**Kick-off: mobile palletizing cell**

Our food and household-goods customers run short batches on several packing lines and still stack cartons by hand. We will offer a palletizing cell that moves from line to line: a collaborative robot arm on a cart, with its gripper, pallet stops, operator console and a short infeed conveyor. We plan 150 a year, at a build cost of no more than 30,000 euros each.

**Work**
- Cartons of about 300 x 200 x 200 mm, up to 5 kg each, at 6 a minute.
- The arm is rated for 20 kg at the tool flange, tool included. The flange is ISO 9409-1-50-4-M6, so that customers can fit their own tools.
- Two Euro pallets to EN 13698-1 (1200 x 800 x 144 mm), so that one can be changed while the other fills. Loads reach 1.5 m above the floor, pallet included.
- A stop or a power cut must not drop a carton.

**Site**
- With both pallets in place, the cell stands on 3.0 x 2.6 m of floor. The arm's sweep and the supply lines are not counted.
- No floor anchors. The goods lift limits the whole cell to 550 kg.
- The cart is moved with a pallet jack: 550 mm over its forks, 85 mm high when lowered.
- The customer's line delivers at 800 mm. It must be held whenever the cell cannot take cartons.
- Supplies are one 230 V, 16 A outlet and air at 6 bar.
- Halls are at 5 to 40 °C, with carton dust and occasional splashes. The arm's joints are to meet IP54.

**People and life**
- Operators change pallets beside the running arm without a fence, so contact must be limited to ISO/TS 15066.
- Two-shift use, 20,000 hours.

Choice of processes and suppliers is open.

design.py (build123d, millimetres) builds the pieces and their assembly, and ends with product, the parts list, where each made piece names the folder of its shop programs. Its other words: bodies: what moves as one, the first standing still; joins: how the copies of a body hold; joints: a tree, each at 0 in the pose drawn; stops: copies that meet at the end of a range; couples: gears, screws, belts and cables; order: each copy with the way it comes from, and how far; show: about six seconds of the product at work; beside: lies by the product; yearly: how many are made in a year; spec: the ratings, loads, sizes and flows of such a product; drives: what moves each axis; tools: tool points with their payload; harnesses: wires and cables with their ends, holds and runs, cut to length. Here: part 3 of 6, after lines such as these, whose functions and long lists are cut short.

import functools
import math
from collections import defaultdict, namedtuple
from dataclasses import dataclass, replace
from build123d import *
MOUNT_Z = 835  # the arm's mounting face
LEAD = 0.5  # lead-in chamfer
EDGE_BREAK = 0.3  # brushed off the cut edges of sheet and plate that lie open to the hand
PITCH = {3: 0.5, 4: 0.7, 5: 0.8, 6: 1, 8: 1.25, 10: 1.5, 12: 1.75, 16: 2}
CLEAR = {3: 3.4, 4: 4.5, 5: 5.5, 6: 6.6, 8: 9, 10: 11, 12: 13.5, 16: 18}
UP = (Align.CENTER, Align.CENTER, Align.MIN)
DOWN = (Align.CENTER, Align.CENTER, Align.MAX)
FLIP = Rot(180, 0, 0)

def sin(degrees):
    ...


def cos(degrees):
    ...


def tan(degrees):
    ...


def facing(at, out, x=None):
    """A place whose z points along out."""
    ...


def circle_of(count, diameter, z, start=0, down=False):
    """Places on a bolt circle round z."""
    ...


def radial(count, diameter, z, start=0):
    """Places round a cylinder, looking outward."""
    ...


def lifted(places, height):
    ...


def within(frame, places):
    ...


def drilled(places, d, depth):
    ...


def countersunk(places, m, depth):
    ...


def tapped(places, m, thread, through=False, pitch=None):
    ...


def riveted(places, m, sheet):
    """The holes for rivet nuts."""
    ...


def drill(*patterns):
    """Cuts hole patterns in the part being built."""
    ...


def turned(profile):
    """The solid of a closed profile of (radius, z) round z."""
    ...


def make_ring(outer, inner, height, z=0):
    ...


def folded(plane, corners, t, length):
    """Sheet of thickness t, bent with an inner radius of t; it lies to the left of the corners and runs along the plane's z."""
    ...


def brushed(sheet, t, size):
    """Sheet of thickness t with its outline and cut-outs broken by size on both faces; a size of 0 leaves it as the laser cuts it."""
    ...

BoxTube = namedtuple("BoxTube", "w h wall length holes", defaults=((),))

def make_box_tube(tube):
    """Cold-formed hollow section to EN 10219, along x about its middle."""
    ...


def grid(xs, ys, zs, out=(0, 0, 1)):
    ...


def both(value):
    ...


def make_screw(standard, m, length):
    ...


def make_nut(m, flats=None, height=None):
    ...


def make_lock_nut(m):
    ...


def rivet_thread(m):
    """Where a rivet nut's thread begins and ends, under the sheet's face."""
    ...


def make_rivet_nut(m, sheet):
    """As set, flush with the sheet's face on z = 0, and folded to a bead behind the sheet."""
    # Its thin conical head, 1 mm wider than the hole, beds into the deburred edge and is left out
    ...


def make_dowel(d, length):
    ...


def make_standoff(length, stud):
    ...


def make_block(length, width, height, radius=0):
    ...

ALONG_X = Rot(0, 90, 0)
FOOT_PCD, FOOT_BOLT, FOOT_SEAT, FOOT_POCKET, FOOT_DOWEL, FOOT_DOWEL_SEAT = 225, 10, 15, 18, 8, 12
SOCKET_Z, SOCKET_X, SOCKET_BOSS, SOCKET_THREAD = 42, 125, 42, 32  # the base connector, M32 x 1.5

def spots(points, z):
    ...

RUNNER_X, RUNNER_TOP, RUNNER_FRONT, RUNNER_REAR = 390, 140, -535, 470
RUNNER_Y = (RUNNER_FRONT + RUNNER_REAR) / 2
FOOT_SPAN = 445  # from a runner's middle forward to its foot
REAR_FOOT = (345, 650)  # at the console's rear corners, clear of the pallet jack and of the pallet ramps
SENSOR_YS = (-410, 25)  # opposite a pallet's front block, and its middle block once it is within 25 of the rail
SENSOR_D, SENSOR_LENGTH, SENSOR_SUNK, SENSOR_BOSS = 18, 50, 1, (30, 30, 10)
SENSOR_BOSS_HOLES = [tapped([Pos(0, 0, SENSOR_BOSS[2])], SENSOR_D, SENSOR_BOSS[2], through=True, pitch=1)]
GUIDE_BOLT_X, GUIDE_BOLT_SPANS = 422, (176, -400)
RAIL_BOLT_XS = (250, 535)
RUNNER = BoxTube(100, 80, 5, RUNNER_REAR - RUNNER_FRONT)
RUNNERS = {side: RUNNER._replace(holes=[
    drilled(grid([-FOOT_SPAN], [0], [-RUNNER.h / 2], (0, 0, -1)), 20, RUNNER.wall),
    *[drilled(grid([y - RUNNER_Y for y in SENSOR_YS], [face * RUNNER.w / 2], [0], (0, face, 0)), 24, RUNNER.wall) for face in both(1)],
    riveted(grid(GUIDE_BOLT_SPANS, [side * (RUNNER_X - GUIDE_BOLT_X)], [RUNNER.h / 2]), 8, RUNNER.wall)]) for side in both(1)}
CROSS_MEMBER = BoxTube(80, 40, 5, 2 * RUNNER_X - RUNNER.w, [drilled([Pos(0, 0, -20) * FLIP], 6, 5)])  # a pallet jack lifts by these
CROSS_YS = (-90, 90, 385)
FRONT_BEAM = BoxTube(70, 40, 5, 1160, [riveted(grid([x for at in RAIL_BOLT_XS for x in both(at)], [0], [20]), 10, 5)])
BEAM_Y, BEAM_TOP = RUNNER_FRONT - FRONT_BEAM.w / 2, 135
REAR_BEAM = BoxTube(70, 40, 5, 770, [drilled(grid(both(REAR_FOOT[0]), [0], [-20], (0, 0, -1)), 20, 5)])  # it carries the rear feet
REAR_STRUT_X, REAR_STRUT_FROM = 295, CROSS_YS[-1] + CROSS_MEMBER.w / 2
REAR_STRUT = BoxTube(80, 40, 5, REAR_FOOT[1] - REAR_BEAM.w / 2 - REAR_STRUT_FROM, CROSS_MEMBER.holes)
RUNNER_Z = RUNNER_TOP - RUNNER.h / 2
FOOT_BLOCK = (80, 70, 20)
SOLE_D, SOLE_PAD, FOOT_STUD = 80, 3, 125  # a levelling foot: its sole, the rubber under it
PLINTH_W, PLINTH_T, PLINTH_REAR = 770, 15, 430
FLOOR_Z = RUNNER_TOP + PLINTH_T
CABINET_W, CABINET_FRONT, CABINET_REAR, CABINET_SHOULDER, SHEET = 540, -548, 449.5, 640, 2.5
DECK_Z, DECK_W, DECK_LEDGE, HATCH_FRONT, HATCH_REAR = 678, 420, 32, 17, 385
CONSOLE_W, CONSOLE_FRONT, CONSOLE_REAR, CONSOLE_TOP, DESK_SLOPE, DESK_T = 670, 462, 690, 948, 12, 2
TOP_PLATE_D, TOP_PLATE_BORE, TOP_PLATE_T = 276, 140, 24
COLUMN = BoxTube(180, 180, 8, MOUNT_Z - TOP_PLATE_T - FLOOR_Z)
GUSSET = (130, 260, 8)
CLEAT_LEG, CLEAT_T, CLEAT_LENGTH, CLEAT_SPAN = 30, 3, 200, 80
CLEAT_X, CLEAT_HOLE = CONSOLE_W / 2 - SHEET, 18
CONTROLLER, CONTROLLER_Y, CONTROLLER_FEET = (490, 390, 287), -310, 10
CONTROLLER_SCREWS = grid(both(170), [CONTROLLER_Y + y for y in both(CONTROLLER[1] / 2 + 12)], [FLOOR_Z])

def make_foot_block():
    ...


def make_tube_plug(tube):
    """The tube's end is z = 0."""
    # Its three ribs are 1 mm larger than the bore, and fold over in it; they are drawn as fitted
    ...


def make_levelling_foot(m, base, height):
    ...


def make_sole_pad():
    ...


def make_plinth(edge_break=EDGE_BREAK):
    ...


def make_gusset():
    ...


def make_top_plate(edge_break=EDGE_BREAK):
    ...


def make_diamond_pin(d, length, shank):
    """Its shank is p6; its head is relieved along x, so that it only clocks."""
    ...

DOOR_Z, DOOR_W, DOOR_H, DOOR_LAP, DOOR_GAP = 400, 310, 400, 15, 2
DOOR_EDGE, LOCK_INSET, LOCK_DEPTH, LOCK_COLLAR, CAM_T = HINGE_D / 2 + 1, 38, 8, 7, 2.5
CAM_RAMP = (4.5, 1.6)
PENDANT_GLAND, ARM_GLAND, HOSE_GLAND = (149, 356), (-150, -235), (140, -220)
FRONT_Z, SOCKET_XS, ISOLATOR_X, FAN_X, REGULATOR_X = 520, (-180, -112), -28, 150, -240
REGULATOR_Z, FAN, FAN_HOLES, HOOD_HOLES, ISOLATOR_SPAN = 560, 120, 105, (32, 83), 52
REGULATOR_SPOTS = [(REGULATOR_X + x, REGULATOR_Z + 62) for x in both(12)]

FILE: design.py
def make_lock_cam():
    """The tongue is cranked up behind the cabinet's side; its ramps draw the door onto its seal."""
    grip, back = 2 * SHEET + DOOR_GAP, (Align.MAX, Align.CENTER, Align.MAX)
    with BuildPart() as cam:
        with Locations((-17, 0, -grip)):
            Box(18, 16, CAM_T, align=back)
            chamfer(cam.edges().filter_by(Axis.X).group_by(Axis.Z)[-1], *CAM_RAMP, reference=cam.faces().sort_by(Axis.Z)[-1])
            Box(3, 16, LOCK_DEPTH + CAM_T - grip, align=back)
        with Locations((0, 0, -LOCK_DEPTH)):
            Cylinder(9, CAM_T, align=DOWN)
            Box(20, 16, CAM_T, align=back)
            Box(7.1, 7.1, CAM_T, align=DOWN, mode=Mode.SUBTRACT)
    return cam.part


def make_gland(thread, cable):
    """The sheet's face is z = 0."""
    with BuildPart() as gland:
        add(make_nut(cable, thread + 6, 5))
        add(turned([(cable / 2, -10), (thread / 2, -10), (thread / 2, 7), (thread / 2 + 2, 7), (thread / 2 + 2, 18), (cable / 2 + 2, 23), (cable / 2, 23)]))
    return gland.part


# ---------------------------------------------------------------- console
DESK = Pos(0, CONSOLE_FRONT + 2 * SHEET, CONSOLE_TOP) * Rot(-DESK_SLOPE, 0, 0)  # the desk's underside; y runs down it
DESK_RUN = (CONSOLE_REAR - CONSOLE_FRONT - 2 * SHEET) / cos(DESK_SLOPE)
BUTTON_X, BUTTON_YS, BUTTON_HOLE = 277, (66, 131, 196), 22.3  # IEC 60947-5-1
CONTACT_DEPTH = 44
PENDANT, PENDANT_Y, CRADLE_T = (264, 218, 42), 116, 2
DESK_SPOTS = [(x, DESK_RUN / 2 + y) for x in both(CLEAT_X - CLEAT_HOLE) for y in both(CLEAT_SPAN)]
GEAR_FACE = facing((0, CONSOLE_FRONT, 420), (0, -1, 0), (1, 0, 0))  # the switchgear hangs on the console's wall
GEAR_PLATE, GEAR_SPACER, DIN_LENGTH = (440, 320, 2.5), 12, 430
GEAR_SPOTS = [(x, y) for x in both(205) for y in both(145)]
DIN_SPOTS, CONSOLE_WAY = [(x, 0) for x in both(207)], (150, 195)
EARTH_AT, EARTH_BAR, EARTH_SPAN, EARTH_STUD = (-145, -120), (90, 12, 9), 38, (10, 12)
EARTH_SPOTS = [(EARTH_AT[0] + x, EARTH_AT[1]) for x in both(EARTH_SPAN)]
CONSOLE_NUTS = within(GEAR_FACE, spots(GEAR_SPOTS, 0))


def make_console_wall(edge_break=EDGE_BREAK):
    x = CONSOLE_W / 2
    with BuildPart() as wall:
        add(folded(Plane.XY.offset(FLOOR_Z), [(-x, CONSOLE_REAR), (-x, CONSOLE_FRONT), (x, CONSOLE_FRONT), (x, CONSOLE_REAR)], SHEET, CONSOLE_TOP - FLOOR_Z))
        split(bisect_by=Plane(DESK), keep=Keep.BOTTOM)
        drill(drilled(within(GEAR_FACE, spots([CONSOLE_WAY], 0)), 30, SHEET), riveted(CONSOLE_NUTS, 5, SHEET))
    return brushed(wall.part, SHEET, edge_break)


def make_console_back(edge_break=EDGE_BREAK):
    height = CONSOLE_TOP - DESK_RUN * sin(DESK_SLOPE) - FLOOR_Z - 1
    with BuildPart() as back:
        with BuildSketch():
            RectangleRounded(CONSOLE_W, height, 1, align=(Align.CENTER, Align.MIN))
        extrude(amount=SHEET)
    return brushed(back.part, SHEET, edge_break)


def cleat_holes(with_nuts):
    places = grid(both(CLEAT_SPAN), [CLEAT_HOLE], [0], (0, 0, -1))
    return [riveted(places, 5, CLEAT_T) if with_nuts else drilled(places, CLEAR[6], CLEAT_T)]


def make_cleat(with_nuts):
    with BuildPart() as cleat:
        with BuildSketch(Plane.YZ):
            Rectangle(CLEAT_LEG, CLEAT_T, align=Align.MIN)
            Rectangle(CLEAT_T, CLEAT_LEG, align=Align.MIN)
        extrude(amount=CLEAT_LENGTH / 2, both=True)
        drill(*cleat_holes(with_nuts))
    return cleat.part


def make_desk(edge_break=EDGE_BREAK):
    front, rear, lip = -13, DESK_RUN + 7, 22
    with BuildPart() as desk:
        add(folded(Plane.YZ.offset(-CONSOLE_W / 2), [(rear + lip * tan(DESK_SLOPE), DESK_T - lip), (rear, DESK_T), (front, DESK_T),
                                                    (front + lip * tan(DESK_SLOPE), DESK_T - lip)], DESK_T, CONSOLE_W))
        drill(drilled(grid(both(BUTTON_X), BUTTON_YS, [DESK_T]), BUTTON_HOLE, DESK_T), drilled(spots(DESK_SPOTS, DESK_T), CLEAR[5], DESK_T))
    return brushed(desk.part, DESK_T, edge_break)


def make_cradle():
    y = PENDANT[1] / 2 + CRADLE_T
    with BuildPart() as cradle:
        add(folded(Plane.YZ.offset(-80), [(-y - 1, 26), (-y - 1, 0), (y, 0), (y, 26)], CRADLE_T, 160))
    return cradle.part


# The pendant's cable hangs in a coil on the console's back
HOOK = Pos(190, CONSOLE_REAR + SHEET, 720) * Rot(0, 0, 90)
HOOK_OUT, HOOK_H, HOOK_W, COIL_D, COIL_TURNS = 58, 30, 30, 190, 6


def make_cable_hook():
    with BuildPart() as hook:
        add(folded(Plane.XZ.offset(-HOOK_W / 2), [(0, HOOK_H), (0, 0), (HOOK_OUT, 0), (HOOK_OUT, HOOK_H)], SHEET, HOOK_W))
    return hook.part


SCREEN, SCREEN_ROOM, SCREEN_AT, PENDANT_STOP_AT = (217, 125), 1.5, (0, 28), (-95, -66)
CORNER_GUARD, CORNER_RISE = 32, 3  # the pendant's four rubber corners
LEGEND, LEGEND_DROP = (30, 12, 1), 24  # a plate before each selector and lamp


def make_pendant():
    with BuildPart() as pendant:
        add(make_block(*PENDANT, 28))
        fillet(pendant.edges().group_by(Axis.Z)[0] + pendant.edges().group_by(Axis.Z)[-1], 8)
        places = GridLocations(*[side + 2 * CORNER_RISE - CORNER_GUARD for side in PENDANT[:2]], 2, 2).locations
        add([p * make_block(CORNER_GUARD, CORNER_GUARD, PENDANT[2] - CORNER_RISE, 14) for p in places])
        with Locations((*SCREEN_AT, PENDANT[2])):
            Box(SCREEN[0] + 2 * SCREEN_ROOM, SCREEN[1] + 2 * SCREEN_ROOM, 4, mode=Mode.SUBTRACT)
        with Locations((-PENDANT_STOP_AT[0], PENDANT_STOP_AT[1], PENDANT[2])):  # power key
            Cylinder(9, 3)
    return pendant.part


def make_mushroom(d):
    with BuildPart() as head:
        add(turned([(0, 0), (11, 0), (11, 12), (d / 2, 14), (d / 2, 24), (0, 24)]))
        fillet(head.edges().group_by(Axis.Z)[-1], 6)
    return head.part


def make_control_body():
    """Bezel and barrel of a 22 mm control; the desk's face is z = 0."""
    with BuildPart() as body:
        add(turned([(0, 2), (12, 2), (12, 9), (14, 9), (15, 7), (15, 0), (11, 0), (11, -12), (0, -12)]))
    return body.part


def make_contact_block():
    with BuildPart() as block:
        add(make_ring(30, 22, 14 - DESK_T, -14))
        with Locations((0, 0, -CONTACT_DEPTH)):
            Box(30, 40, CONTACT_DEPTH - 14, align=UP)
    return block.part


def make_control_head(lever=False):
    with BuildPart() as head:
        Cylinder(11.9, 11, align=UP)
        fillet(head.edges().group_by(Axis.Z)[-1], 3)
        if lever:
            with Locations((0, 0, 8)):
                Box(30, 7, 16, align=UP)
    return head.part


# ---------------------------------------------------------------- switchgear
def make_gear_plate():
    with BuildPart() as plate:
        add(make_block(*GEAR_PLATE, 5))
        drill(drilled(spots(GEAR_SPOTS, GEAR_PLATE[2]), CLEAR[5], GEAR_PLATE[2]),
              riveted(spots(DIN_SPOTS + EARTH_SPOTS, GEAR_PLATE[2]), 4, GEAR_PLATE[2]))
    return plate.part


def make_din_rail():
    """Top-hat rail 35 x 7.5 to EN 60715."""
    half = [(13.5, 0), (13.5, 6.5), (17.5, 6.5), (17.5, 7.5), (12.5, 7.5), (12.5, 1)]
    with BuildPart() as rail:
        with BuildSketch(Plane.YZ):
            Polygon(*half, *[(-y, z) for y, z in half[::-1]], align=None)
        extrude(amount=DIN_LENGTH / 2, both=True)
        drill(drilled(spots(DIN_SPOTS, 1), CLEAR[4], 1))
    return rail.part


def make_earth_bar():
    with BuildPart() as bar:
        Box(*EARTH_BAR, align=UP)
        drill(drilled(grid(both(EARTH_SPAN), [0], [EARTH_BAR[2]]), CLEAR[4], EARTH_BAR[2]))
    return bar.part


def make_din_unit(width, height, depth):
    """A housing whose foot hooks round the top-hat rail."""
    with BuildPart() as unit:
        with Locations((0, 0, 3)):
            Box(width, height, 0.7 * depth, align=UP)
            Box(width, height / 2, depth, align=UP)
            Box(width, 33.6, 4.5, align=UP, mode=Mode.SUBTRACT)
        with Locations((0, 0, 6.4)):
            Box(width, 35.2, 1.1, align=UP, mode=Mode.SUBTRACT)
    return unit.part


# The controller's sockets: place on its top, length, width and corner radius.
CONTROLLER_SOCKETS = {"mains": ((-205, 160), (32, 24, 3)), "arm": ((ARM_GLAND[0], ARM_GLAND[1] - CONTROLLER_Y), (46, 46, 22)),
                      "pendant": ((110, 120), (22, 22, 10)),
                      "bus": ((205, 160), (18, 16, 1)), "safety": ((205, 90), (34, 10, 1)), "gripper": ((60, 30), (27, 10, 1))}
SOCKET_RISE = 8

def make_controller():
    with BuildPart() as case:
        add(Pos(0, 0, CONTROLLER_FEET) * make_block(*CONTROLLER, 12))
        for at, (length, width, corner) in CONTROLLER_SOCKETS.values():
            add(Pos(*at, CONTROLLER_FEET + CONTROLLER[2]) * make_block(length, width, SOCKET_RISE, corner))
        with Locations(*[(x, 0, 0) for x in both(170)]):
            Box(40, CONTROLLER[1] - 20, CONTROLLER_FEET, align=UP)
            Box(40, CONTROLLER[1] + 40, 3, align=UP)
        drill(drilled(within(Pos(0, -CONTROLLER_Y, 3 - FLOOR_Z), CONTROLLER_SCREWS), CLEAR[6], 3))
    return case.part


LANE, MOUNT_H = 11, 5


def make_tie_mount(lanes):
    """A ladder with a rung for each cable; the cables run along x."""
    with BuildPart() as mount:
        Box(18, LANE * lanes + 8, MOUNT_H, align=UP)
        with Locations((0, 0, 1.2)):
            Box(6, LANE * lanes + 8, 2, align=UP, mode=Mode.SUBTRACT)
            with GridLocations(0, LANE, 1, lanes + 1):
                Box(6, 5, MOUNT_H, align=UP, mode=Mode.SUBTRACT)
    return mount.part


def make_grommet():
    """For a hole of 30 in the console's wall, whose face is z = 0."""
    with BuildPart() as grommet:
        add(turned([(11, 3), (18, 3), (18, 0), (15, 0), (15, -SHEET), (16.5, -SHEET), (14.5, -SHEET - 3), (11, -SHEET - 3)]))
    return grommet.part


def make_fan():
    with BuildPart() as fan:
        add(make_block(FAN, FAN, 25, 6))
        add(make_ring(FAN - 4, 44, 25), mode=Mode.SUBTRACT)
        for turn in (0, 90):  # struts
            Box(FAN - 2, 5, 3, rotation=(0, 0, turn), align=UP)
        with Locations((0, 0, 14)):
            with PolarLocations(37, 7):
                Box(36, 24, 1.5, rotation=(35, 0, 0))
        drill(drilled(grid(both(FAN_HOLES / 2), both(FAN_HOLES / 2), [25]), CLEAR[4], 25))
    return fan.part


HOOD_BASE, HOOD_LENGTH, HOOD_INSERT = 28, 88, (34, 64, 12)


def make_bulkhead():
    """The fixed half of a heavy-duty connector, size 10 B."""
    with BuildPart() as base:
        add(make_block(43, 93, 4, 4))
        add(make_block(43, 73, HOOD_BASE, 5))
        with Locations((0, 0, HOOD_BASE)):
            Box(*HOOD_INSERT, align=DOWN, mode=Mode.SUBTRACT)
        drill(drilled(grid(both(HOOD_HOLES[0] / 2), both(HOOD_HOLES[1] / 2), [4]), CLEAR[4], 4))
    return base.part


def make_hood():
    with BuildPart() as hood:
        add(make_block(43, 73, HOOD_LENGTH - 18, 5))
        fillet(hood.edges().group_by(Axis.Z)[-1], 4)
        Box(*HOOD_INSERT, align=DOWN)
        with Locations(Pos(0, -36, 45) * Rot(90, 0, 0)):  # its gland points down
            Cylinder(13, 24, align=UP)
    return hood.part


def make_isolator():
    with BuildPart() as switch:
        add(make_block(74, 88, 86, 8))
        add(make_block(30, 2 * ISOLATOR_SPAN + 14, 4, 4))
        Cylinder(30, 96, align=UP)
        add(make_block(62, 14, 116, 5))
        drill(drilled(grid([0], both(ISOLATOR_SPAN), [4]), CLEAR[4], 4))
    return switch.part


def make_regulator():
    with BuildPart() as unit:
        with Locations((0, 24, 0)):
            Box(42, 92, 4, align=UP)  # bracket
        add(make_block(42, 42, 62, 4))
        with Locations(Pos(0, -28, 38) * Rot(90, 0, 0)):  # knob above, bowl below
            Cylinder(17, 150)
        Cylinder(19, 82, align=UP)  # gauge
        drill(drilled(spots([(x - REGULATOR_X, z - REGULATOR_Z) for x, z in REGULATOR_SPOTS], 4), CLEAR[4], 4))
    return unit.part


def make_round_socket(thread, depth, flats, nose):
    """A screw-in connector: its thread points to -z."""
    with BuildPart() as socket:
        with BuildSketch():
            RegularPolygon(flats / 2, 6, major_radius=False)
        extrude(amount=nose / 3)
        Cylinder(thread / 2, depth, align=DOWN)
        Cylinder(thread / 2 - 1, nose, align=UP)
    return socket.part


BASE_PLUG_D, BASE_PLUG, BASE_PLUG_AXIS, BASE_PLUG_TAIL = 46, 72, 50, 45


def make_base_plug():
    """An angled M40 plug; the cable leaves along -y."""
    with BuildPart() as plug:
        Cylinder(BASE_PLUG_D / 2, BASE_PLUG, align=UP)
        fillet(plug.edges().group_by(Axis.Z)[-1], 6)
        with Locations(Pos(0, 0, BASE_PLUG_AXIS) * Rot(90, 0, 0)):
            Cylinder(14, BASE_PLUG_TAIL, align=UP)
        Cylinder(SOCKET_THREAD / 2 - 1, 12, align=UP, mode=Mode.SUBTRACT)
    return plug.part


# ---------------------------------------------------------------- pallet guides and rails
GUIDE_X, GUIDE_T, GUIDE_LOW, GUIDE_KNEE, GUIDE_TIP = 468, 3, 40, 428, (386, 550)
RAMP_FROM, RAMP_ANGLE, RAMP_LENGTH, RAMP_TOP = 445, 35, 128, 135  # the guide's wall runs on, and is bent in to lead the pallet
RAMP_RIB, RAMP_RIB_AT = (50, 90), 100
GUIDE_EYE, GUIDE_EYE_D = (392, 478), 30  # on the right only
RAIL_FROM, RAIL_TO, RAIL_T, RAIL_H, RAIL_SLOT, OUTRIGGER_X = 200, 1250, 4, 72, (620, 1110, 11), 1160
RAIL_W = FRONT_BEAM.w + 2 * RAIL_T + 2
RAIL_TOP, RAIL_LEGS = BEAM_TOP + RAIL_T, RUNNER_X + RUNNER.w / 2 + 10
OUTRIGGER_NUT = (40, 40, 12)
OUTRIGGER_NUT_HOLES = [tapped([Pos(0, 0, OUTRIGGER_NUT[2])], 12, OUTRIGGER_NUT[2], through=True)]
PALLET_X, PALLET_FRONT, PALLET = 885, BEAM_Y + RAIL_W / 2 + 10, (800, 1200, 144)  # EN 13698-1
CARTON, CARTON_GAP, TAPE_W = (302, 205, 200), 4, 48


def on_ramp(along):
    return GUIDE_X - along * sin(RAMP_ANGLE), RAMP_FROM + along * cos(RAMP_ANGLE)


def make_ramp_rib():
    width, height = RAMP_RIB
    with BuildPart() as rib:
        with BuildSketch():
            Polygon((0, 0), (width, 0), (width, 8), (8, height), (0, height), align=None)
        extrude(amount=GUIDE_T)
    return rib.part


def make_pallet_guide(side=1, edge_break=EDGE_BREAK):
    front, top, inner = BEAM_Y + RAIL_W / 2 + 2, RUNNER_TOP + GUIDE_T, PLINTH_W / 2 + 8
    with BuildPart() as guide:
        add(folded(Plane.XZ.offset(-GUIDE_KNEE), [(GUIDE_X, GUIDE_LOW), (GUIDE_X, top), (inner, top)], GUIDE_T, GUIDE_KNEE - front))
        add(folded(Plane.XY.offset(GUIDE_LOW), [(GUIDE_X, GUIDE_KNEE), on_ramp(0), on_ramp(RAMP_LENGTH)], GUIDE_T, RAMP_TOP - GUIDE_LOW))
        with BuildSketch(Plane.XY.offset(RUNNER_TOP)):  # the tip lies behind the ramp's face, and braces it by a rib
            Polygon((inner, GUIDE_KNEE), (GUIDE_X - 3 * GUIDE_T, GUIDE_KNEE), (GUIDE_X - 3 * GUIDE_T, GUIDE_KNEE + 12), GUIDE_TIP,
                    (CONSOLE_W / 2 + 3, GUIDE_TIP[1]), (CONSOLE_W / 2 + 3, PLINTH_REAR + 8), (inner, PLINTH_REAR + 8), align=None)
            if side > 0:
                with Locations(GUIDE_EYE):
                    Circle(GUIDE_EYE_D / 2, mode=Mode.SUBTRACT)
        extrude(amount=GUIDE_T)
        drill(drilled(grid([GUIDE_BOLT_X], [RUNNER_Y + y for y in GUIDE_BOLT_SPANS], [top]), CLEAR[8], GUIDE_T),
              drilled(grid([GUIDE_X], SENSOR_YS, [RUNNER_Z], (1, 0, 0)), SENSOR_D + 0.3, GUIDE_T))
        if side < 0:
            mirror(about=Plane.YZ, mode=Mode.REPLACE)
    return brushed(guide.part, GUIDE_T, edge_break)


def make_pallet_sensor():
    """The guide's face is z = 0; the lens lies behind it, out of the pallet's way."""
    with BuildPart() as sensor:
        with Locations((0, 0, -SENSOR_SUNK)):
            Cylinder(SENSOR_D / 2, SENSOR_LENGTH - SENSOR_SUNK, align=DOWN)
    return sensor.part


def make_sensor_boss():
    with BuildPart() as boss:
        Box(*SENSOR_BOSS, align=UP)
        drill(*SENSOR_BOSS_HOLES)
    return boss.part


def make_rail(edge_break=EDGE_BREAK):
    y, (start, end, width) = RAIL_W / 2, RAIL_SLOT
    with BuildPart() as rail:
        add(folded(Plane.YZ.offset(RAIL_LEGS), [(y, -RAIL_H), (y, 0), (-y, 0), (-y, -RAIL_H)], RAIL_T, RAIL_TO - RAIL_LEGS))
        with Locations((RAIL_FROM, 0, 0)):  # a flat tongue runs on past the runner
            Box(RAIL_LEGS - RAIL_FROM, RAIL_W - 4 * RAIL_T - 2, RAIL_T, align=(Align.MIN, Align.CENTER, Align.MAX))
        with BuildSketch():
            with Locations(((start + end) / 2, 0)):
                SlotOverall(end - start, width)
        extrude(amount=-RAIL_T, mode=Mode.SUBTRACT)
        drill(drilled(grid(RAIL_BOLT_XS, [0], [0]), CLEAR[10], RAIL_T), drilled([Pos(OUTRIGGER_X, 0, 0)], CLEAR[12], RAIL_T))
    return brushed(rail.part, RAIL_T, edge_break)


def make_outrigger_nut():
    with BuildPart() as block:
        Box(*OUTRIGGER_NUT, align=UP)
        drill(*OUTRIGGER_NUT_HOLES)
    return block.part


def make_star_knob(d, m, stud=0):
    """With a stud along -z, or else tapped."""
    with BuildPart() as knob:
        with BuildSketch(Plane.XY.offset(10)):
            Circle(d / 2)
            with PolarLocations(0.58 * d, 6):
                Circle(d / 6, mode=Mode.SUBTRACT)
        extrude(amount=12)
        Cylinder(m / 2 + 4, 10, align=UP)
        if stud:
            Cylinder(m / 2, stud, align=DOWN)
        else:
            Cylinder(m / 2, 16, align=UP, mode=Mode.SUBTRACT)
    return knob.part


def make_pallet():
    width, length, height = PALLET
    wide, narrow, t = 145, 100, 22
    with BuildPart() as pallet:
        for x, board in ((0, wide), *[(x, narrow) for x in both((width - narrow) / 2)]):
            with Locations((x, 0, 0)):
                Box(board, length, t, align=UP)
                with GridLocations(0, (length - wide) / 2, 1, 3):
                    Box(board, wide, height - 2 * t, align=UP)
        with Locations((0, 0, height - t)):
            with GridLocations(0, (length - wide) / 2, 1, 3):
                Box(width, wide, t, align=DOWN)
            with GridLocations((width - wide) / 2, 0, 3, 1):
                Box(wide, length, t, align=UP)
            with GridLocations((width - wide) / 2, 0, 2, 1):
                Box(narrow, length, t, align=UP)
    return pallet.part


def make_carton():
    with BuildPart() as carton:
        Box(*CARTON, align=UP)
        chamfer(carton.edges(), 2)
    return carton.part


# ================================================================ infeed
# Seven belts run side by side over a plastic bed, toward -x, and bring two cartons up against a stop bar: that is the pick point.
# The line may feed only while the cabinet's line socket gives it 24 V, so a pick, a pallet change, a stop or a pulled plug holds it.
INFEED_NEAR, INFEED_FAR, BELT_TOP = -690, -1295, 800
HEAD_X, TAIL_X, PULLEY_D, PULLEY_RIM, AXLE_D = -418, 688, 100, 1.5, 20
BELTS, BELT_PITCH, BELT_W, BELT_T, FIRST_BELT = 7, 71, 42, 2, -778
BELT_YS = [FIRST_BELT - k * BELT_PITCH for k in range(BELTS)]
AXLE_Z = BELT_TOP - BELT_T - PULLEY_D / 2
BED_T, TRACK_W = 12, BELT_W + 0.5
BED_NOSE, NOSE_ANGLE = 21.5, 30  # the bed reaches out over all the pulleys and follows their rims at 4 mm, too close for a finger
FRAME_T, FRAME_LEDGE, FRAME_LOW, FRAME_END = 3, 28, 660, 62
FRAME_TOP = BELT_TOP - BELT_T + PULLEY_RIM - BED_T
INFEED_Y = (INFEED_NEAR + INFEED_FAR) / 2
LEG_XS = (-RAIL_BOLT_XS[0], RAIL_BOLT_XS[1])
CASTOR_H, CASTOR_WHEEL, CASTOR_TRAIL, LEG_PLUG = 100, 75, 30, (40, 40, 12)
LEG_BOTTOM, LEG_TOP, LEG_BOLT_ZS, TIE_Z = CASTOR_H + LEG_PLUG[2], FRAME_TOP - 2 * FRAME_T, (685, 735), 170
LEG_MIDDLE = (LEG_TOP + LEG_BOTTOM) / 2
LEG = BoxTube(40, 40, 3, LEG_TOP - LEG_BOTTOM, [riveted(grid([z - LEG_MIDDLE for z in (*LEG_BOLT_ZS, TIE_Z)], [0], [20]), 6, 3)])
LEG_Y = (INFEED_NEAR - INFEED_FAR) / 2 - FRAME_T - LEG.w / 2  # each way from the middle
RUNG = BoxTube(40, 40, 3, 2 * LEG_Y - LEG.w, [drilled([Pos(0, 0, -20) * FLIP], 5, 3)])
RUNG_ZS = (260, FRAME_TOP - RUNG.h / 2)
LEG_PLUG_HOLES = [tapped([Pos(0, 0, LEG_PLUG[2])], 12, LEG_PLUG[2], through=True)]
UNIT_BOLTS, UNIT_BASE, UNIT_H, TAKE_UP = 90, 11, 33, 3  # flanged bearing unit UCFL204
GEARBOX_Y, GEARBOX_W, ARM_Z, ARM_SPAN, KEY = -1408, 112, 690, 30, (6, 6, 50)  # key to DIN 6885
KEY_DEPTH, SPACER_TUBE = 3.5, (16, 3.5)
INFEED_EARTH = (-140, 700)  # a stud on the far frame, beside the motor
ARM_SPACER = INFEED_FAR - GEARBOX_Y - GEARBOX_W / 2 - 6
AXLE_NEAR = INFEED_NEAR + UNIT_H + 2
HEAD_AXLE, TAIL_AXLE = AXLE_NEAR - GEARBOX_Y + GEARBOX_W / 2, 2 * (AXLE_NEAR - INFEED_Y)
ROD_D, ROD_Z, NEAR_ROD_Y, ROD_FROM, ROD_TO = 16, 850, -733, -488, 762
FAR_ROD_Y, FAR_ROD_FROM, ROD_FLARE, ROD_BEND, ROD_MOUTH = -1056, -468, 14, 100, 350
ROD_KNEE, ROD_FUNNEL, FUNNEL_LENGTH = 270, 25, 165  # the lane is narrow as far as the second carton's front
FUNNEL_END = (ROD_KNEE + FUNNEL_LENGTH * cos(ROD_FUNNEL), -FUNNEL_LENGTH * sin(ROD_FUNNEL))
PICK_STOP_X, PICK_STOP_T, PICK_STOP_H, PICK_STOP_EAR = 30, 12, 70, 12  # the stop bar's face, and its sizes
LANE_RANGE, ROD_COLLAR = 95, (28, 12)  # the far rod's travel each way; a shaft collar to DIN 705
PICK_STOP_ENDS = (FAR_ROD_Y - LANE_RANGE - ROD_D / 2 - PICK_STOP_EAR, NEAR_ROD_Y + ROD_D / 2 + PICK_STOP_EAR)
PICK_STOP_HOLES = [tapped(grid([PICK_STOP_X - PICK_STOP_T / 2], PICK_STOP_ENDS[1:], [ROD_Z], (0, 1, 0)), 6, PICK_STOP_EAR + 1, through=True)]
ROD_COLLAR_THREAD = tapped(radial(1, ROD_COLLAR[0], ROD_COLLAR[1] / 2), 6, (ROD_COLLAR[0] - ROD_D) / 2 + 1, through=True)
STAY_D, POST, POST_LOW, POST_BOLT_ZS, POST_XS = 16, (25, 20), 700, (715, 765), (-320, 612)
POST_TOP = ROD_Z + 22
TEE, TEE_NOSE = (40, 44, 25), 14
STAYS, STAY_THREAD = {"short": 80, "middle": 215, "long": 380}, 28
BED_SCREWS = grid((-300, 135, 570), (INFEED_NEAR - 17, INFEED_FAR + 17), [FRAME_TOP])
# The middle pair locates the bed. Its corners slide under washers that stand on sleeves, so that it can grow with heat
BED_FIXED, BED_SLIDING = BED_SCREWS[2:4], BED_SCREWS[:2] + BED_SCREWS[4:]
BED_SLEEVE, BED_WASHER = (10, 6.4, 6), (18, 6.4, 1.6)  # outside, bore, height; the washer to ISO 7093
BED_SLIDE, BED_SEAT = 2, BED_SLEEVE[2] - 0.3  # room each way, and the bed's thickness under a washer
BED_RECESS = BED_WASHER[0] + 2 * BED_SLIDE
SHELF, SHELF_Y = (64, 84, 4), INFEED_NEAR + 16  # the stop box stands on it
STOP_AT = (HEAD_X, INFEED_NEAR + 30, FRAME_TOP + SHELF[2])
STOP_BOX_THREADS = tapped(grid(both(24), both(20), [0], (0, 0, -1)), 4, 10)
STOP_SCREWS = grid([HEAD_X + x for x in both(14)], [INFEED_NEAR - 17], [FRAME_TOP])
PHOTOCELL_XS = {"FIRST": PICK_STOP_X + 25, "SECOND": PICK_STOP_X + 2 * CARTON[1] - 20, "MOUTH": 580}
PHOTOCELL_SCREW_ZS = (750, 770)
POST_HOLES = [drilled(grid([0], [POST[1] / 2], POST_BOLT_ZS, (0, 1, 0)), CLEAR[6], POST[1]),
              drilled(grid([0], [POST[1] / 2], [ROD_Z], (0, 1, 0)), STAY_D + 0.1, POST[1]),
              tapped([Pos(0, 0, POST_TOP)], 8, POST_TOP - ROD_Z - 3, through=True)]
# The belts run onto their pulleys over the head and under the tail: a bar inside the loop at each end, and a pan under the tail,
# keep fingers out
NIP_GAP, NIP_BAR, PAN_T, PAN_FROM, PAN_TO, PAN_SCREW_Z = 4, (20, 520, 85), 2, TAIL_X - 88, TAIL_X + FRAME_END - 2, FRAME_LOW + 16
NIP_REACH = PULLEY_D / 2 + PULLEY_RIM + NIP_GAP + NIP_BAR[0] / 2
NIP_PLACES = grid((TAIL_X - NIP_REACH, HEAD_X + NIP_REACH), [INFEED_Y], [FRAME_TOP])
NIP_HOLES = [tapped(grid([0], both(NIP_BAR[1] / 2 - 12), [0]), 6, 20)]
NIP_SCREWS = [p for bar in NIP_PLACES for p in within(bar, NIP_HOLES[0].places)]
PAN_SCREW_XS = (PAN_FROM + 20, PAN_TO - 20)
BED_HOLES = [countersunk(lifted(BED_FIXED + NIP_SCREWS, BED_T), 6, BED_T),
             drilled(lifted(BED_SLIDING, BED_SEAT), BED_SLEEVE[0] + 2 * BED_SLIDE, BED_SEAT)]
GRUB_Z, GRUB_FLAT, GRUB_DEPTH = 7, 10, 1  # each driving pulley's set screw bears on a flat
GRUB_XS = [AXLE_NEAR - y - BELT_PITCH / 2 + GRUB_Z for y in BELT_YS]
PULLEY_HOLES = [tapped(radial(1, PULLEY_D + 2 * PULLEY_RIM, GRUB_Z), 6, (PULLEY_D - AXLE_D) / 2 + 3, through=True)]


def frame_face(side):
    """The outer face of the near (1) or far (-1) side frame."""
    return INFEED_NEAR if side > 0 else INFEED_FAR


def on_frame(side, xs, zs):
    return grid(xs, [frame_face(side)], zs, (0, side, 0))


def side_frame_nuts(side):
    """The places of its rivet nuts, by thread."""
    nuts = {6: on_frame(side, POST_XS, POST_BOLT_ZS) + [p for p in BED_SCREWS if (p.position.Y - INFEED_Y) * side > 0]}
    if side > 0:
        nuts |= {5: STOP_SCREWS, 4: on_frame(side, PHOTOCELL_XS.values(), PHOTOCELL_SCREW_ZS)}
    return nuts


def make_side_frame(side, edge_break=EDGE_BREAK):
    y = frame_face(side)
    corners = [(y + side * FRAME_LEDGE * 0.75, FRAME_LOW), (y, FRAME_LOW), (y, FRAME_TOP), (y - side * FRAME_LEDGE, FRAME_TOP)]
    with BuildPart() as frame:
        add(folded(Plane.YZ.offset(HEAD_X - FRAME_END), corners[::side], FRAME_T, TAIL_X - HEAD_X + 2 * FRAME_END))
        with BuildSketch(Plane.XZ.offset(-y)):
            for x, d in ((0, AXLE_D + 6), *[(x, CLEAR[10]) for x in both(UNIT_BOLTS / 2)]):
                with Locations((HEAD_X + x, AXLE_Z)):
                    Circle(d / 2)
                with Locations((TAIL_X + x, AXLE_Z)):  # the tail bearings slide, to square the axle
                    SlotCenterToCenter(TAKE_UP, d)
        extrude(amount=FRAME_T + 1, both=True, mode=Mode.SUBTRACT)
        drill(drilled(on_frame(side, LEG_XS, LEG_BOLT_ZS), CLEAR[6], FRAME_T), drilled(on_frame(side, PAN_SCREW_XS, [PAN_SCREW_Z]), CLEAR[5], FRAME_T),
              *[riveted(places, m, FRAME_T) for m, places in side_frame_nuts(side).items()])
        if side < 0:
            drill(drilled(on_frame(side, [HEAD_X + x for x in both(ARM_SPAN)], [ARM_Z]), CLEAR[8], FRAME_T))
    return brushed(frame.part, FRAME_T, edge_break)


def make_bed():
    head, tail, top, undercut = HEAD_X + BED_NOSE, TAIL_X - BED_NOSE, FRAME_TOP + BED_T, BED_T / tan(NOSE_ANGLE)
    with BuildPart() as bed:
        with BuildSketch(Plane.XZ.offset(-INFEED_NEAR)):
            Polygon((head + undercut, FRAME_TOP), (tail - undercut, FRAME_TOP), (tail, top), (head, top), align=None)
        extrude(amount=INFEED_NEAR - INFEED_FAR)
        with Locations(*grid([(HEAD_X + TAIL_X) / 2], BELT_YS, [BELT_TOP - BELT_T])):
            Box(TAIL_X - HEAD_X, TRACK_W, PULLEY_RIM, align=UP, mode=Mode.SUBTRACT)
        with Locations(*lifted(BED_SLIDING, BED_SEAT)):
            Cylinder(BED_RECESS / 2, BED_T, align=UP, mode=Mode.SUBTRACT)
        drill(*BED_HOLES)
    return bed.part


def make_nip_bar():
    with BuildPart() as bar:
        Box(*NIP_BAR, align=DOWN)
        drill(*NIP_HOLES)
    return bar.part


PAN_TOP = AXLE_Z - PULLEY_D / 2 - BELT_T - NIP_GAP
PAN_NUTS = [p for side in both(1) for p in lifted(on_frame(side, PAN_SCREW_XS, [PAN_SCREW_Z]), -FRAME_T)]


def make_nip_pan(edge_break=EDGE_BREAK):
    near, far, low = INFEED_NEAR - FRAME_T, INFEED_FAR + FRAME_T, PAN_SCREW_Z - 10
    with BuildPart() as pan:
        add(folded(Plane.YZ.offset(PAN_FROM), [(near, low), (near, PAN_TOP), (far, PAN_TOP), (far, low)], PAN_T, PAN_TO - PAN_FROM))
        drill(riveted(PAN_NUTS, 5, PAN_T))
    return brushed(pan.part, PAN_T, edge_break)


def make_leg_plug():
    with BuildPart() as plug:
        Box(*LEG_PLUG, align=UP)
        drill(*LEG_PLUG_HOLES)
    return plug.part


def make_castor_fork():
    with BuildPart() as fork:
        with BuildSketch(Plane.XZ):
            Polygon((-22, CASTOR_H - 12), (CASTOR_TRAIL - 10, 30), (CASTOR_TRAIL + 10, 30), (26, CASTOR_H - 12), align=None)
        extrude(amount=16, both=True)
        Box(120, 26, CASTOR_H - 16, align=UP, mode=Mode.SUBTRACT)
        with Locations((0, 0, CASTOR_H)):
            Cylinder(27, 12, align=DOWN)
            Cylinder(6, 20, align=UP)
        with Locations((50, 0, CASTOR_H - 14)):  # brake pedal
            Box(60, 22, 3)
        with Locations(Pos(CASTOR_TRAIL, 0, CASTOR_WHEEL / 2) * Rot(90, 0, 0)):
            Cylinder(4, 36)
    return fork.part


def make_castor_wheel():
    with BuildPart() as wheel:
        Cylinder(CASTOR_WHEEL / 2, 25)
        fillet(wheel.edges().filter_by(GeomType.CIRCLE), 5)
        Hole(4)
    return wheel.part


def make_tie_bracket():
    leg = INFEED_NEAR - FRAME_T
    with BuildPart() as bracket:
        add(folded(Plane.YZ.offset(-20), [(leg, TIE_Z + 15), (leg, RAIL_TOP), (BEAM_Y + 18, RAIL_TOP)], FRAME_T, 40))
        drill(drilled([Pos(0, BEAM_Y, RAIL_TOP + FRAME_T)], CLEAR[10], FRAME_T), drilled(grid([0], [INFEED_NEAR], [TIE_Z], (0, 1, 0)), CLEAR[6], FRAME_T))
    return bracket.part


def pulley_profile():
    r, rim, bore, edge = PULLEY_D / 2, PULLEY_D / 2 + PULLEY_RIM, AXLE_D / 2 + 0.025, (BELT_PITCH - TRACK_W) / 2
    return [(bore + LEAD, BELT_PITCH), (rim, BELT_PITCH), (rim, BELT_PITCH - edge), (r, BELT_PITCH - edge), (r, edge), (rim, edge),
            (rim, 0), (bore + LEAD, 0), (bore, LEAD), (bore, BELT_PITCH - LEAD)]


def make_pulley():
    with BuildPart() as pulley:
        add(turned(pulley_profile()))
        drill(*PULLEY_HOLES)
    return pulley.part


def make_axle(length):
    """Bright bar h9, along x from its near end."""
    with BuildPart() as axle:
        with BuildSketch(Plane.YZ):
            Circle(AXLE_D / 2)
        extrude(amount=length)
        if length == HEAD_AXLE:
            with BuildSketch(Plane.XY.offset(AXLE_D / 2)):
                with Locations((AXLE_NEAR - GEARBOX_Y, 0)):
                    SlotOverall(KEY[2], KEY[0])
            extrude(amount=-KEY_DEPTH, mode=Mode.SUBTRACT)
            with Locations(*[(x, 0, AXLE_D / 2) for x in GRUB_XS]):
                Box(GRUB_FLAT, AXLE_D, 2 * GRUB_DEPTH, mode=Mode.SUBTRACT)
        else:
            chamfer(axle.edges().filter_by(GeomType.CIRCLE), LEAD)
    return axle.part


def make_arm_spacer():
    d, wall = SPACER_TUBE
    return make_ring(d, d - 2 * wall, ARM_SPACER)


def make_key():
    with BuildPart() as key:
        with BuildSketch():
            SlotOverall(KEY[2], KEY[0])
        extrude(amount=KEY[1])
    return key.part


def make_belt():
    with BuildPart() as belt:
        with BuildSketch(Plane.XZ):
            SlotCenterToCenter(TAIL_X - HEAD_X, PULLEY_D + 2 * BELT_T)
            SlotCenterToCenter(TAIL_X - HEAD_X, PULLEY_D, mode=Mode.SUBTRACT)
        extrude(amount=BELT_W / 2, both=True)
    return belt.part


def make_bearing_unit():
    with BuildPart() as unit:
        with BuildSketch():
            SlotCenterToCenter(UNIT_BOLTS, 23)
            Ellipse(UNIT_BOLTS / 2, 29)
        extrude(amount=UNIT_BASE)
        Cylinder(30, 26, align=UP)
        Hole(14.55)
        add(make_ring(33.1, 20, 8.1, 10.95), mode=Mode.SUBTRACT)  # race
        drill(drilled(grid(both(UNIT_BOLTS / 2), [0], [UNIT_BASE]), 12, UNIT_BASE))
    return unit.part


INSERT_THREAD = tapped(radial(1, 29, UNIT_H - 3.5, 90), 5, 4.9, through=True)


def make_bearing_insert():
    with BuildPart() as ring:
        add(make_ring(29, AXLE_D, UNIT_H - 2, 2))
        add(make_ring(33, 28, 8, 11))
        drill(INSERT_THREAD)
    return ring.part


MOTOR_RISE, MOTOR_D, MOTOR_FROM, MOTOR_TO, TERMINAL_X = 40, 118, 102, 294, 202  # IEC frame 63
RATING_PLATE, RATING_PLATE_AT = (78, 32, 0.5), (TERMINAL_X - 28, 0, MOTOR_RISE + MOTOR_D / 2)


def make_gearmotor():
    """Worm gearbox round the y axis, with its torque arm toward the frame and the motor along +x."""
    with BuildPart() as unit:
        with Locations((-6, 0, 12)):
            Box(124, GEARBOX_W - 24, 130)
        fillet(unit.edges(), 10)
        with Locations(*[(-6, y, 77) for y in range(-24, 25, 12)]):  # cooling ribs
            Box(96, 3, 8)
        with Locations(Rot(90, 0, 0)):
            Cylinder(42, GEARBOX_W)
        with Locations((0, GEARBOX_W / 2, 20)):
            Box(2 * ARM_SPAN + 26, 6, AXLE_Z - ARM_Z + 34, align=(Align.CENTER, Align.MIN, Align.MAX))
        r = MOTOR_D / 2
        motor = Pos(0, 0, MOTOR_RISE) * ALONG_X
        add(motor * turned([(0, 50), (28, 50), (28, 80), (45, 92), (45, MOTOR_FROM + 8), (r - 8, MOTOR_FROM + 12), (r - 8, MOTOR_TO - 60),
                            (r, MOTOR_TO - 60), (r, MOTOR_TO - 14), (r - 14, MOTOR_TO), (0, MOTOR_TO)]))
        with Locations(motor * Pos(0, 0, MOTOR_FROM + 14)):
            with PolarLocations(r - 5.5, 20, 9):  # fins
                Box(10, 3, MOTOR_TO - MOTOR_FROM - 72, align=UP)
        box = facing((TERMINAL_X, -40, MOTOR_RISE), (0, -1, 0), (1, 0, 0))
        add([box * make_block(100, 80, 60, 8), box * Pos(0, 0, 60) * make_block(103, 83, 12, 9.5)])  # terminal box and its lid
        with Locations(*within(box, grid(both(41), both(31), [72]))):
            Cylinder(4, 5)
        with Locations(RATING_PLATE_AT):  # pad of the rating plate
            Box(84, 36, 14, align=DOWN)
        with Locations(Rot(90, 0, 0)):
            Cylinder(17.55, 2 * GEARBOX_W, mode=Mode.SUBTRACT)
            Cylinder(30.05, 30.1, mode=Mode.SUBTRACT)
        drill(TORQUE_ARM_HOLES)
    return unit.part


TORQUE_ARM_HOLES = drilled(grid(both(ARM_SPAN), [GEARBOX_W / 2 + 6], [ARM_Z - AXLE_Z], (0, 1, 0)), CLEAR[8], 6)


def make_worm_wheel():
    """The gearbox's hollow output shaft."""
    with BuildPart() as wheel:
        Cylinder(17.5, GEARBOX_W)
        Cylinder(30, 30)
        Cylinder(AXLE_D / 2, GEARBOX_W, mode=Mode.SUBTRACT)
        Box(KEY[0], AXLE_D / 2 + 2.8, GEARBOX_W, align=(Align.CENTER, Align.MIN, Align.CENTER), mode=Mode.SUBTRACT)
    return wheel.part


def make_post():
    with BuildPart() as post:
        with Locations((0, 0, POST_LOW)):
            Box(*POST, POST_TOP - POST_LOW, align=UP)
        drill(*POST_HOLES)
    return post.part


def make_rod(d, length):
    with BuildPart() as rod:
        Cylinder(d / 2, length, align=UP)
    return rod.part


def make_near_rod():
    with BuildPart() as rod:
        add(make_rod(ROD_D, ROD_TO - ROD_FROM))
        chamfer(rod.edges().filter_by(GeomType.CIRCLE), LEAD)
    return rod.part


def make_far_rod():
    """Straight beside the pick point, and flared toward the infeed's mouth."""
    with BuildPart() as rod:
        with BuildLine():
            FilletPolyline((FAR_ROD_FROM, 0), (ROD_KNEE, 0), FUNNEL_END, Vector(FUNNEL_END) + Vector(cos(ROD_FLARE), -sin(ROD_FLARE)) * ROD_MOUTH,
                           radius=ROD_BEND)
        with BuildSketch(Plane.YZ.offset(FAR_ROD_FROM)):
            Circle(ROD_D / 2)
        sweep()
        chamfer(rod.faces().filter_by(GeomType.PLANE).edges(), LEAD)
    return rod.part


def make_stop_bar(edge_break=EDGE_BREAK):
    """A set screw clamps it on the near rod. It lies on the far rod by a long recess, whatever the lane's width, and a collar backs it there."""
    with BuildPart() as bar:
        with BuildSketch(Plane.YZ.offset(PICK_STOP_X)):
            with Locations((sum(PICK_STOP_ENDS) / 2, ROD_Z)):
                RectangleRounded(PICK_STOP_ENDS[1] - PICK_STOP_ENDS[0], PICK_STOP_H, 5)
            SlotCenterPoint((NEAR_ROD_Y, ROD_Z - PICK_STOP_H), (NEAR_ROD_Y, ROD_Z - 0.1), ROD_D + 0.2, mode=Mode.SUBTRACT)
            with Locations((FAR_ROD_Y, ROD_Z + (ROD_D - PICK_STOP_H) / 2)):
                RectangleRounded(2 * LANE_RANGE + ROD_D, PICK_STOP_H, ROD_D / 2, mode=Mode.SUBTRACT)
        extrude(amount=-PICK_STOP_T)
        drill(*PICK_STOP_HOLES)
    return brushed(bar.part, PICK_STOP_T, edge_break)


def make_rod_collar():
    with BuildPart() as collar:
        add(make_ring(ROD_COLLAR[0], ROD_D, ROD_COLLAR[1]))
        chamfer(collar.edges().filter_by(GeomType.CIRCLE), LEAD)
        drill(ROD_COLLAR_THREAD)
    return collar.part


def tee_holes(slant):
    """The stay is screwed in along y until its tip clamps the guide rod."""
    reach = TEE[0] / 2 / cos(slant) + ROD_D / 2 * tan(slant)
    return [drilled([Rot(0, 0, -slant) * Pos(reach, 0, 0) * ALONG_X], ROD_D + 0.1, 2 * reach),
            tapped(grid([0], [TEE[1] - TEE_NOSE], [0], (0, 1, 0)), STAY_D, TEE[1] - TEE_NOSE - 2, through=True)]


def make_rod_tee(slant):
    with BuildPart() as tee:
        with Locations((0, TEE[1] / 2 - TEE_NOSE, 0)):
            Box(*TEE)
        drill(*tee_holes(slant))
    return tee.part


STOP_BOX, PHOTOCELL = (64, 56, 50), (22, 32, 92)


def make_stop_box():
    with BuildPart() as box:
        add(make_block(*STOP_BOX, 8))
        drill(STOP_BOX_THREADS)
    return box.part


STOP_BOX_SCREWS = lifted(within(Pos(STOP_AT), STOP_BOX_THREADS.places), SHELF[2])


def make_stop_shelf():
    with BuildPart() as shelf:
        add(Pos(HEAD_X, SHELF_Y, FRAME_TOP) * make_block(*SHELF, 8))
        drill(drilled(lifted(STOP_SCREWS, SHELF[2]), CLEAR[5], SHELF[2]), drilled(STOP_BOX_SCREWS, CLEAR[4], SHELF[2]))
    return shelf.part


def make_photocell():
    """The frame's face is y = 0; the lens looks over the belts."""
    with BuildPart() as cell:
        add(Pos(0, PHOTOCELL[1] / 2, PHOTOCELL_SCREW_ZS[0] - 10) * make_block(*PHOTOCELL, 3))
        with Locations(Pos(0, 0, BELT_TOP + 18) * Rot(90, 0, 0)):
            Cylinder(7, 3)
        drill(drilled(grid([0], [PHOTOCELL[1]], PHOTOCELL_SCREW_ZS, (0, 1, 0)), CLEAR[4], PHOTOCELL[1]))
    return cell.part


# ================================================================ bill of materials and order of assembly
PIECES, SHAPES = {}, {}
PLACES, BODIES = defaultdict(list), defaultdict(list, cart=[])
JOINS, JOINTS, COUPLES, DRIVES, STOPS, ORDER = [], [], [], [], [], []
ORANGE, SLATE, SILVER, BLACK = "#e2542c paint", "#4c6494 paint", "#b9c3d6 paint", "black paint"
STEEL, STAINLESS, ALUMINIUM, CASTING = "mild steel S235", "stainless steel 304", "aluminium 6061-T6", "aluminium A356"  # the castings are heat-treated to T6
SCREW_NAMES = {"ISO4762": "Cap screw", "ISO7380": "Button screw", "ISO10642": "Countersunk screw"}
X, Y, Z = Vector(1, 0, 0), Vector(0, 1, 0), Vector(0, 0, 1)


def numbers(vector):
    return [round(v, 6) + 0.0 for v in vector]


def point(place, x=0, y=0, z=0):
    return numbers((place * Pos(x, y, z)).position)


def way(place, x=0, y=0, z=1):
    return numbers(((place * Pos(x, y, z)).position - place.position).normalized())


def made(name, material, finish, make, *sizes, **more):
    PIECES[name] = {"folder": name.lower().replace(" ", "_"), "material": material, "finish": finish, **more}
    SHAPES[name] = functools.partial(make, *sizes)
    return name


def bought(name, sold_as, material, finish, grams, make, *sizes, **more):
    PIECES[name] = {"bought": sold_as, "material": material, "finish": finish, "grams": grams, **more}
    SHAPES[name] = functools.partial(make, *sizes)
    return name


def standard(name, sold_as, make, *sizes):
    PIECES[name] = {"bought": sold_as}
    SHAPES[name] = functools.partial(make, *sizes)
    return name


def female(*patterns):
    return [{"male": False, "d": h.tap, "pitch": h.pitch, "from": point(p), "to": point(p, z=-h.thread)} for h in patterns for p in h.places]


def axial_thread(male, d, start, end, pitch=None):
    return {"male": male, "d": d, "pitch": pitch or PITCH[d], "from": [0, 0, start], "to": [0, 0, end]}


def put(piece, body, *places):
    """Adds copies of a piece to a body, and gives their names."""
    names = [f"{piece}-{len(PLACES[piece]) + k + 1}" for k in range(len(places))]
    PLACES[piece] += places
    BODIES[body] += names
    return names


def fit(steps, copies, side=None, travel=60, path=None):
    """A step of the order: the copies come from that side, or along a path that is given from their place outward."""
    way_in = {"path": [numbers(move) for move in path]} if path else {"from": numbers(side), "travel": travel} if side is not None else {}
    steps.append({"put": copies, **way_in})
    return copies


def wrap(steps, copies):
    steps.append({"put": copies, "in_place": "wound"})
    return copies


def fit_group(steps, name, own_steps, side=None, travel=60, path=None):
    steps.append({"group": name, "steps": own_steps})
    fit(steps, ["@" + name], side, travel, path)


def join(these, those, how):
    JOINS.extend([a, b, how] for a in these for b in those)


def fit_each(steps, piece, body, places, travel):
    """Copies that come along their own z; those that are parallel share a step."""
    names, rows = put(piece, body, *places), defaultdict(list)
    for name, place in zip(names, places):
        rows[tuple(way(place))].append(name)
    for side, row in rows.items():
        fit(steps, row, side, travel)
    return names


def screw(steps, body, kind, m, length, places, travel=0):
    """In the arm and the gripper, and on the axles, screws go in with medium thread locker."""
    piece = standard(f"{SCREW_NAMES[kind]} M{m}x{length}", f"{kind} M{m}x{length}", make_screw, kind, m, length)
    return fit_each(steps, piece, body, places, travel or length + 5)


def lock_nuts(steps, m, places, travel):
    return fit_each(steps, standard(f"Lock nut M{m}", f"ISO10511 M{m}", make_lock_nut, m), "cart", places, travel)


def rivet_nuts(steps, host, m, sheet, places):
    """Threads for sheet and tube; they are set after the coat."""
    piece = bought(f"Rivet nut M{m} grip {sheet:g}", f"knurled rivet nut M{m} with flush head, for {sheet:g} mm", STAINLESS, "stainless steel",
                   round(m ** 2 / 10, 1), make_rivet_nut, m, sheet, set=True, threads=[axial_thread(False, m, *rivet_thread(m))])
    join(fit_each(steps, piece, "cart", places, 30), host, "stake")


BONDS = {}  # the earth points, each with its screw and the face under its lug


def earth_point(steps, name, host, place, body="cart", path=None):
    """A tapped stud, welded on and masked from the coat, with a screw that holds one lug."""
    d, height = EARTH_STUD
    stud = bought("Earth stud", f"tapped weld stud ISO 13918, M6, {d} x {height}", STAINLESS, "stainless steel", 5, make_ring, d, 6, height,
                  threads=[axial_thread(False, 6, height, 0)])
    face = place * Pos(0, 0, height)
    join(fit(steps, put(stud, body, place), way(place), path=path), host, "weld")
    bolt = standard("Earth screw", "ISO4762 M6x10", make_screw, "ISO4762", 6, 10)
    BONDS[name] = fit(steps, put(bolt, body, face), way(place), path=path)[0], face


def dowel(steps, body, d, length, places):
    return fit_each(steps, standard(f"Dowel {d}x{length}", f"ISO2338 {d}x{length}", make_dowel, d, length), body, places, length + 5)


def standoff(length, stud=6, name=None):
    return bought(name or f"Standoff M3x{length}", f"brass pillar M3 x {length}, stud {stud} long and tapped end", "brass", "brass", round(0.22 * length, 1),
                  make_standoff, length, stud, threads=[axial_thread(True, 3, 0, -stud), axial_thread(False, 3, length, length - 5.2)])

def panel_nut(thread, pitch, flats, height, material="brass", finish="nickel"):
    return bought(f"Panel nut M{thread}", f"flat panel nut M{thread} x {pitch}", material, finish, round(thread / 3), make_nut, thread, flats, height,
                  threads=[axial_thread(False, thread, 0, height, pitch)])


def gland_nut(thread):
    return panel_nut(thread, 1.5, thread + 6, 5, "PA6", "black plastic")


def gland(steps, at, thread, cable, z=DECK_Z):
    piece = bought(f"Gland M{thread}", f"gland M{thread} x 1.5, closed on {cable} mm", "PA6", "black plastic", thread, make_gland, thread, cable,
                   threads=[axial_thread(True, thread, 0, -10, 1.5)])
    fit(steps, put(piece, "cart", Pos(*at, z + SHEET)), Z)
    fit(steps, put(gland_nut(thread), "cart", Pos(*at, z) * FLIP), -Z)


def tie_mounts(steps, wall, lanes, points, out, along):
    """Sticks mounts on a wall, and gives each one's copy and place."""
    piece = bought(f"Tie mount {lanes}", f"self-adhesive mount for {lanes} ties side by side", "PA6", "black plastic", lanes + 1, make_tie_mount, lanes)
    places = [facing(at, out, along) for at in points]
    names = fit_each(steps, piece, "cart", places, 10)
    join(names, [wall], "glue")
    return list(zip(names, places))


# ---------------------------------------------------------------- cart
HANDS = {-1: "left", 1: "right"}
MOUNTS = {}  # the rows of tie mounts


def guide_bolts(side):
    return grid([side * GUIDE_BOLT_X], [RUNNER_Y + y for y in GUIDE_BOLT_SPANS], [RUNNER_TOP])


def build_chassis():
    steps = []
    plinth = fit(steps, put(made("Plinth", STEEL, ORANGE, make_plinth), "cart", Pos()))
    runners = [put(made(f"Runner {hand}", STEEL, ORANGE, make_box_tube, RUNNERS[side]), "cart", Pos(side * RUNNER_X, RUNNER_Y, RUNNER_Z) * Rot(0, 0, 90))[0]
               for side, hand in HANDS.items()]
    fit(steps, runners, -Z)
    members = fit(steps, put(made("Cross member", STEEL, ORANGE, make_box_tube, CROSS_MEMBER), "cart",
                             *[Pos(0, y, RUNNER_TOP - CROSS_MEMBER.h / 2) for y in CROSS_YS]), -Z, 100)
    beam = fit(steps, put(made("Front beam", STEEL, ORANGE, make_box_tube, FRONT_BEAM), "cart", Pos(0, BEAM_Y, BEAM_TOP - FRONT_BEAM.h / 2)), -Y)
    rear = fit(steps, put(made("Rear beam", STEEL, ORANGE, make_box_tube, REAR_BEAM), "cart", Pos(0, REAR_FOOT[1], RUNNER_TOP - REAR_BEAM.h / 2)), -Z, 100)
    struts = fit(steps, put(made("Rear strut", STEEL, ORANGE, make_box_tube, REAR_STRUT), "cart",
                            *[Pos(x, REAR_STRUT_FROM + REAR_STRUT.length / 2, RUNNER_TOP - REAR_STRUT.h / 2) * Rot(0, 0, 90)
                              for x in both(REAR_STRUT_X)]), -Z, 100)
    join(runners + members + rear + struts, plinth, "weld")  # MAG fillet welds throughout
    join(beam + members, runners, "weld")
    join(struts, members[-1:] + rear, "weld")
    feet = [(side * x, y, z - FOOT_BLOCK[2]) for side in both(1)
            for x, y, z in ((RUNNER_X, RUNNER_Y - FOOT_SPAN, RUNNER_TOP - RUNNER.h), (*REAR_FOOT, RUNNER_TOP - REAR_BEAM.h))]
    blocks = fit(steps, put(made("Foot block", STEEL, ORANGE, make_foot_block), "cart", *[Pos(*spot) for spot in feet]), -Z)
    join(blocks[:1], runners[:1], "weld")
    join(blocks[2:3], runners[1:], "weld")
    join(blocks[1::2], rear, "weld")
    column = fit(steps, put(made("Pedestal", STEEL, ORANGE, make_box_tube, COLUMN), "cart", Pos(0, 0, FLOOR_Z + COLUMN.length / 2) * ALONG_X), Z)
    gussets = fit(steps, put(made("Gusset", STEEL, ORANGE, make_gusset), "cart",
                             *[Rot(0, 0, turn) * Pos(COLUMN.w / 2, GUSSET[2] / 2, FLOOR_Z) * Rot(90, 0, 0) for turn in (0, 90, 180)]), Z, 700)
    top = fit(steps, put(made("Pedestal plate", STEEL, BLACK, make_top_plate), "cart", Pos(0, 0, MOUNT_Z - TOP_PLATE_T)), Z)
    join(column + gussets, plinth, "weld")
    join(gussets + top, column, "weld")
    earth_point(steps, "chassis", plinth, facing((EARTH_AT[0], 360, FLOOR_Z), Z, Y))
    sold_as = f"steel machine foot, stud M16, sole {SOLE_D} across with a bonded anti-slip pad, 800 kg"
    foot = bought("Levelling foot", sold_as, STEEL, "zinc steel", 370, make_levelling_foot, 16, SOLE_D, FOOT_STUD,
                  threads=[axial_thread(True, 16, 22, FOOT_STUD)])
    pad = bought("Sole pad", sold_as, "rubber NBR", "black rubber", 18, make_sole_pad)
    for k, (x, y, block_z) in enumerate(feet, 1):
        own = []
        fit(own, put(foot, "cart", Pos(x, y, SOLE_PAD)) + put(pad, "cart", Pos(x, y, 0)))
        fit(own, put(standard("Lock nut M16", "ISO4035 M16", make_nut, 16, 24, 8), "cart", Pos(x, y, block_z - 8)), Z, 110)
        fit_group(steps, f"levelling foot {k}", own, -Z, 100)
    fit_group(ORDER, "chassis", steps)
    rivet_nuts(ORDER, beam, 10, FRONT_BEAM.wall, within(PLACES["Front beam"][0], FRONT_BEAM.holes[0].places))
    for side, runner in zip(both(1), runners):
        rivet_nuts(ORDER, [runner], 8, RUNNER.wall, guide_bolts(side))
        for name, tube, host, place in (("Runner plug", RUNNER, [runner], facing((side * RUNNER_X, RUNNER_REAR, RUNNER_Z), Y, X)),
                                        ("Beam plug", FRONT_BEAM, beam, PLACES["Front beam"][0] * facing(X * side * FRONT_BEAM.length / 2, X * side, Y)),
                                        ("Beam plug", REAR_BEAM, rear, PLACES["Rear beam"][0] * facing(X * side * REAR_BEAM.length / 2, X * side, Y))):
            plug = bought(name, f"ribbed tube plug {tube.w} x {tube.h}", "HDPE", "black plastic", tube.w * tube.h // 200, make_tube_plug, tube)
            join(fit(ORDER, put(plug, "cart", place), path=[30 * Vector(way(place)), 250 * side * X]), host, "press")
        MOUNTS["runner", side] = tie_mounts(ORDER, runner, 2, [(side * (RUNNER_X - RUNNER.w / 2), y, 84) for y in (-300, -70, 142)], -X * side, Y)
    MOUNTS["pedestal"] = tie_mounts(ORDER, column[0], 1, [(COLUMN.w / 2, 30, 600)], X, -Y)
    locating, clocking = circle_of(2, FOOT_PCD, MOUNT_Z - FOOT_DOWEL_SEAT)
    diamond = bought("Diamond pin", "hardened and ground diamond dowel pin 8 x 20, shank p6", "tool steel O1", "ground steel", 7, make_diamond_pin,
                     FOOT_DOWEL, 20, FOOT_DOWEL_SEAT)
    join(dowel(ORDER, "cart", FOOT_DOWEL, 20, [locating]) + fit_each(ORDER, diamond, "cart", [clocking], 25), top, "press")


# Switchgear on the rail: what it is sold as, place along the rail, size, grams.
DIN_UNITS = {"Breaker": ("miniature circuit breaker, 2-pole, C16, 230 V 16 A", -176, (36, 85, 70), 220),
             "Terminals": ("spring terminal blocks, bridged as L, N and earth, 230 V 24 A", -130, (48, 80, 70), 110),
             "Power supply": ("rail power supply 230 V to 24 V 5 A", -78, (40, 125, 113), 600),
             "Inverter": ("frequency inverter 230 V 0.37 kW with safe torque off", -12, (68, 128, 118), 900),
             "Safety controller": ("configurable safety controller 24 V, PL e, 20 safe inputs, 4 test pulses, 4 safe semiconductor outputs 2 A",
                                   54.5, (45, 100, 115), 240),
             "Safety relay": ("safety relay module 24 V, PL e, 4 guided contacts 6 A, fed and switched through the controller's side plug",
                              88.25, (22.5, 100, 115), 200),
             "IO module": ("fieldbus input and output module 24 V, 16 in, 8 out, fused 2 A", 151, (100, 90, 70), 260)}
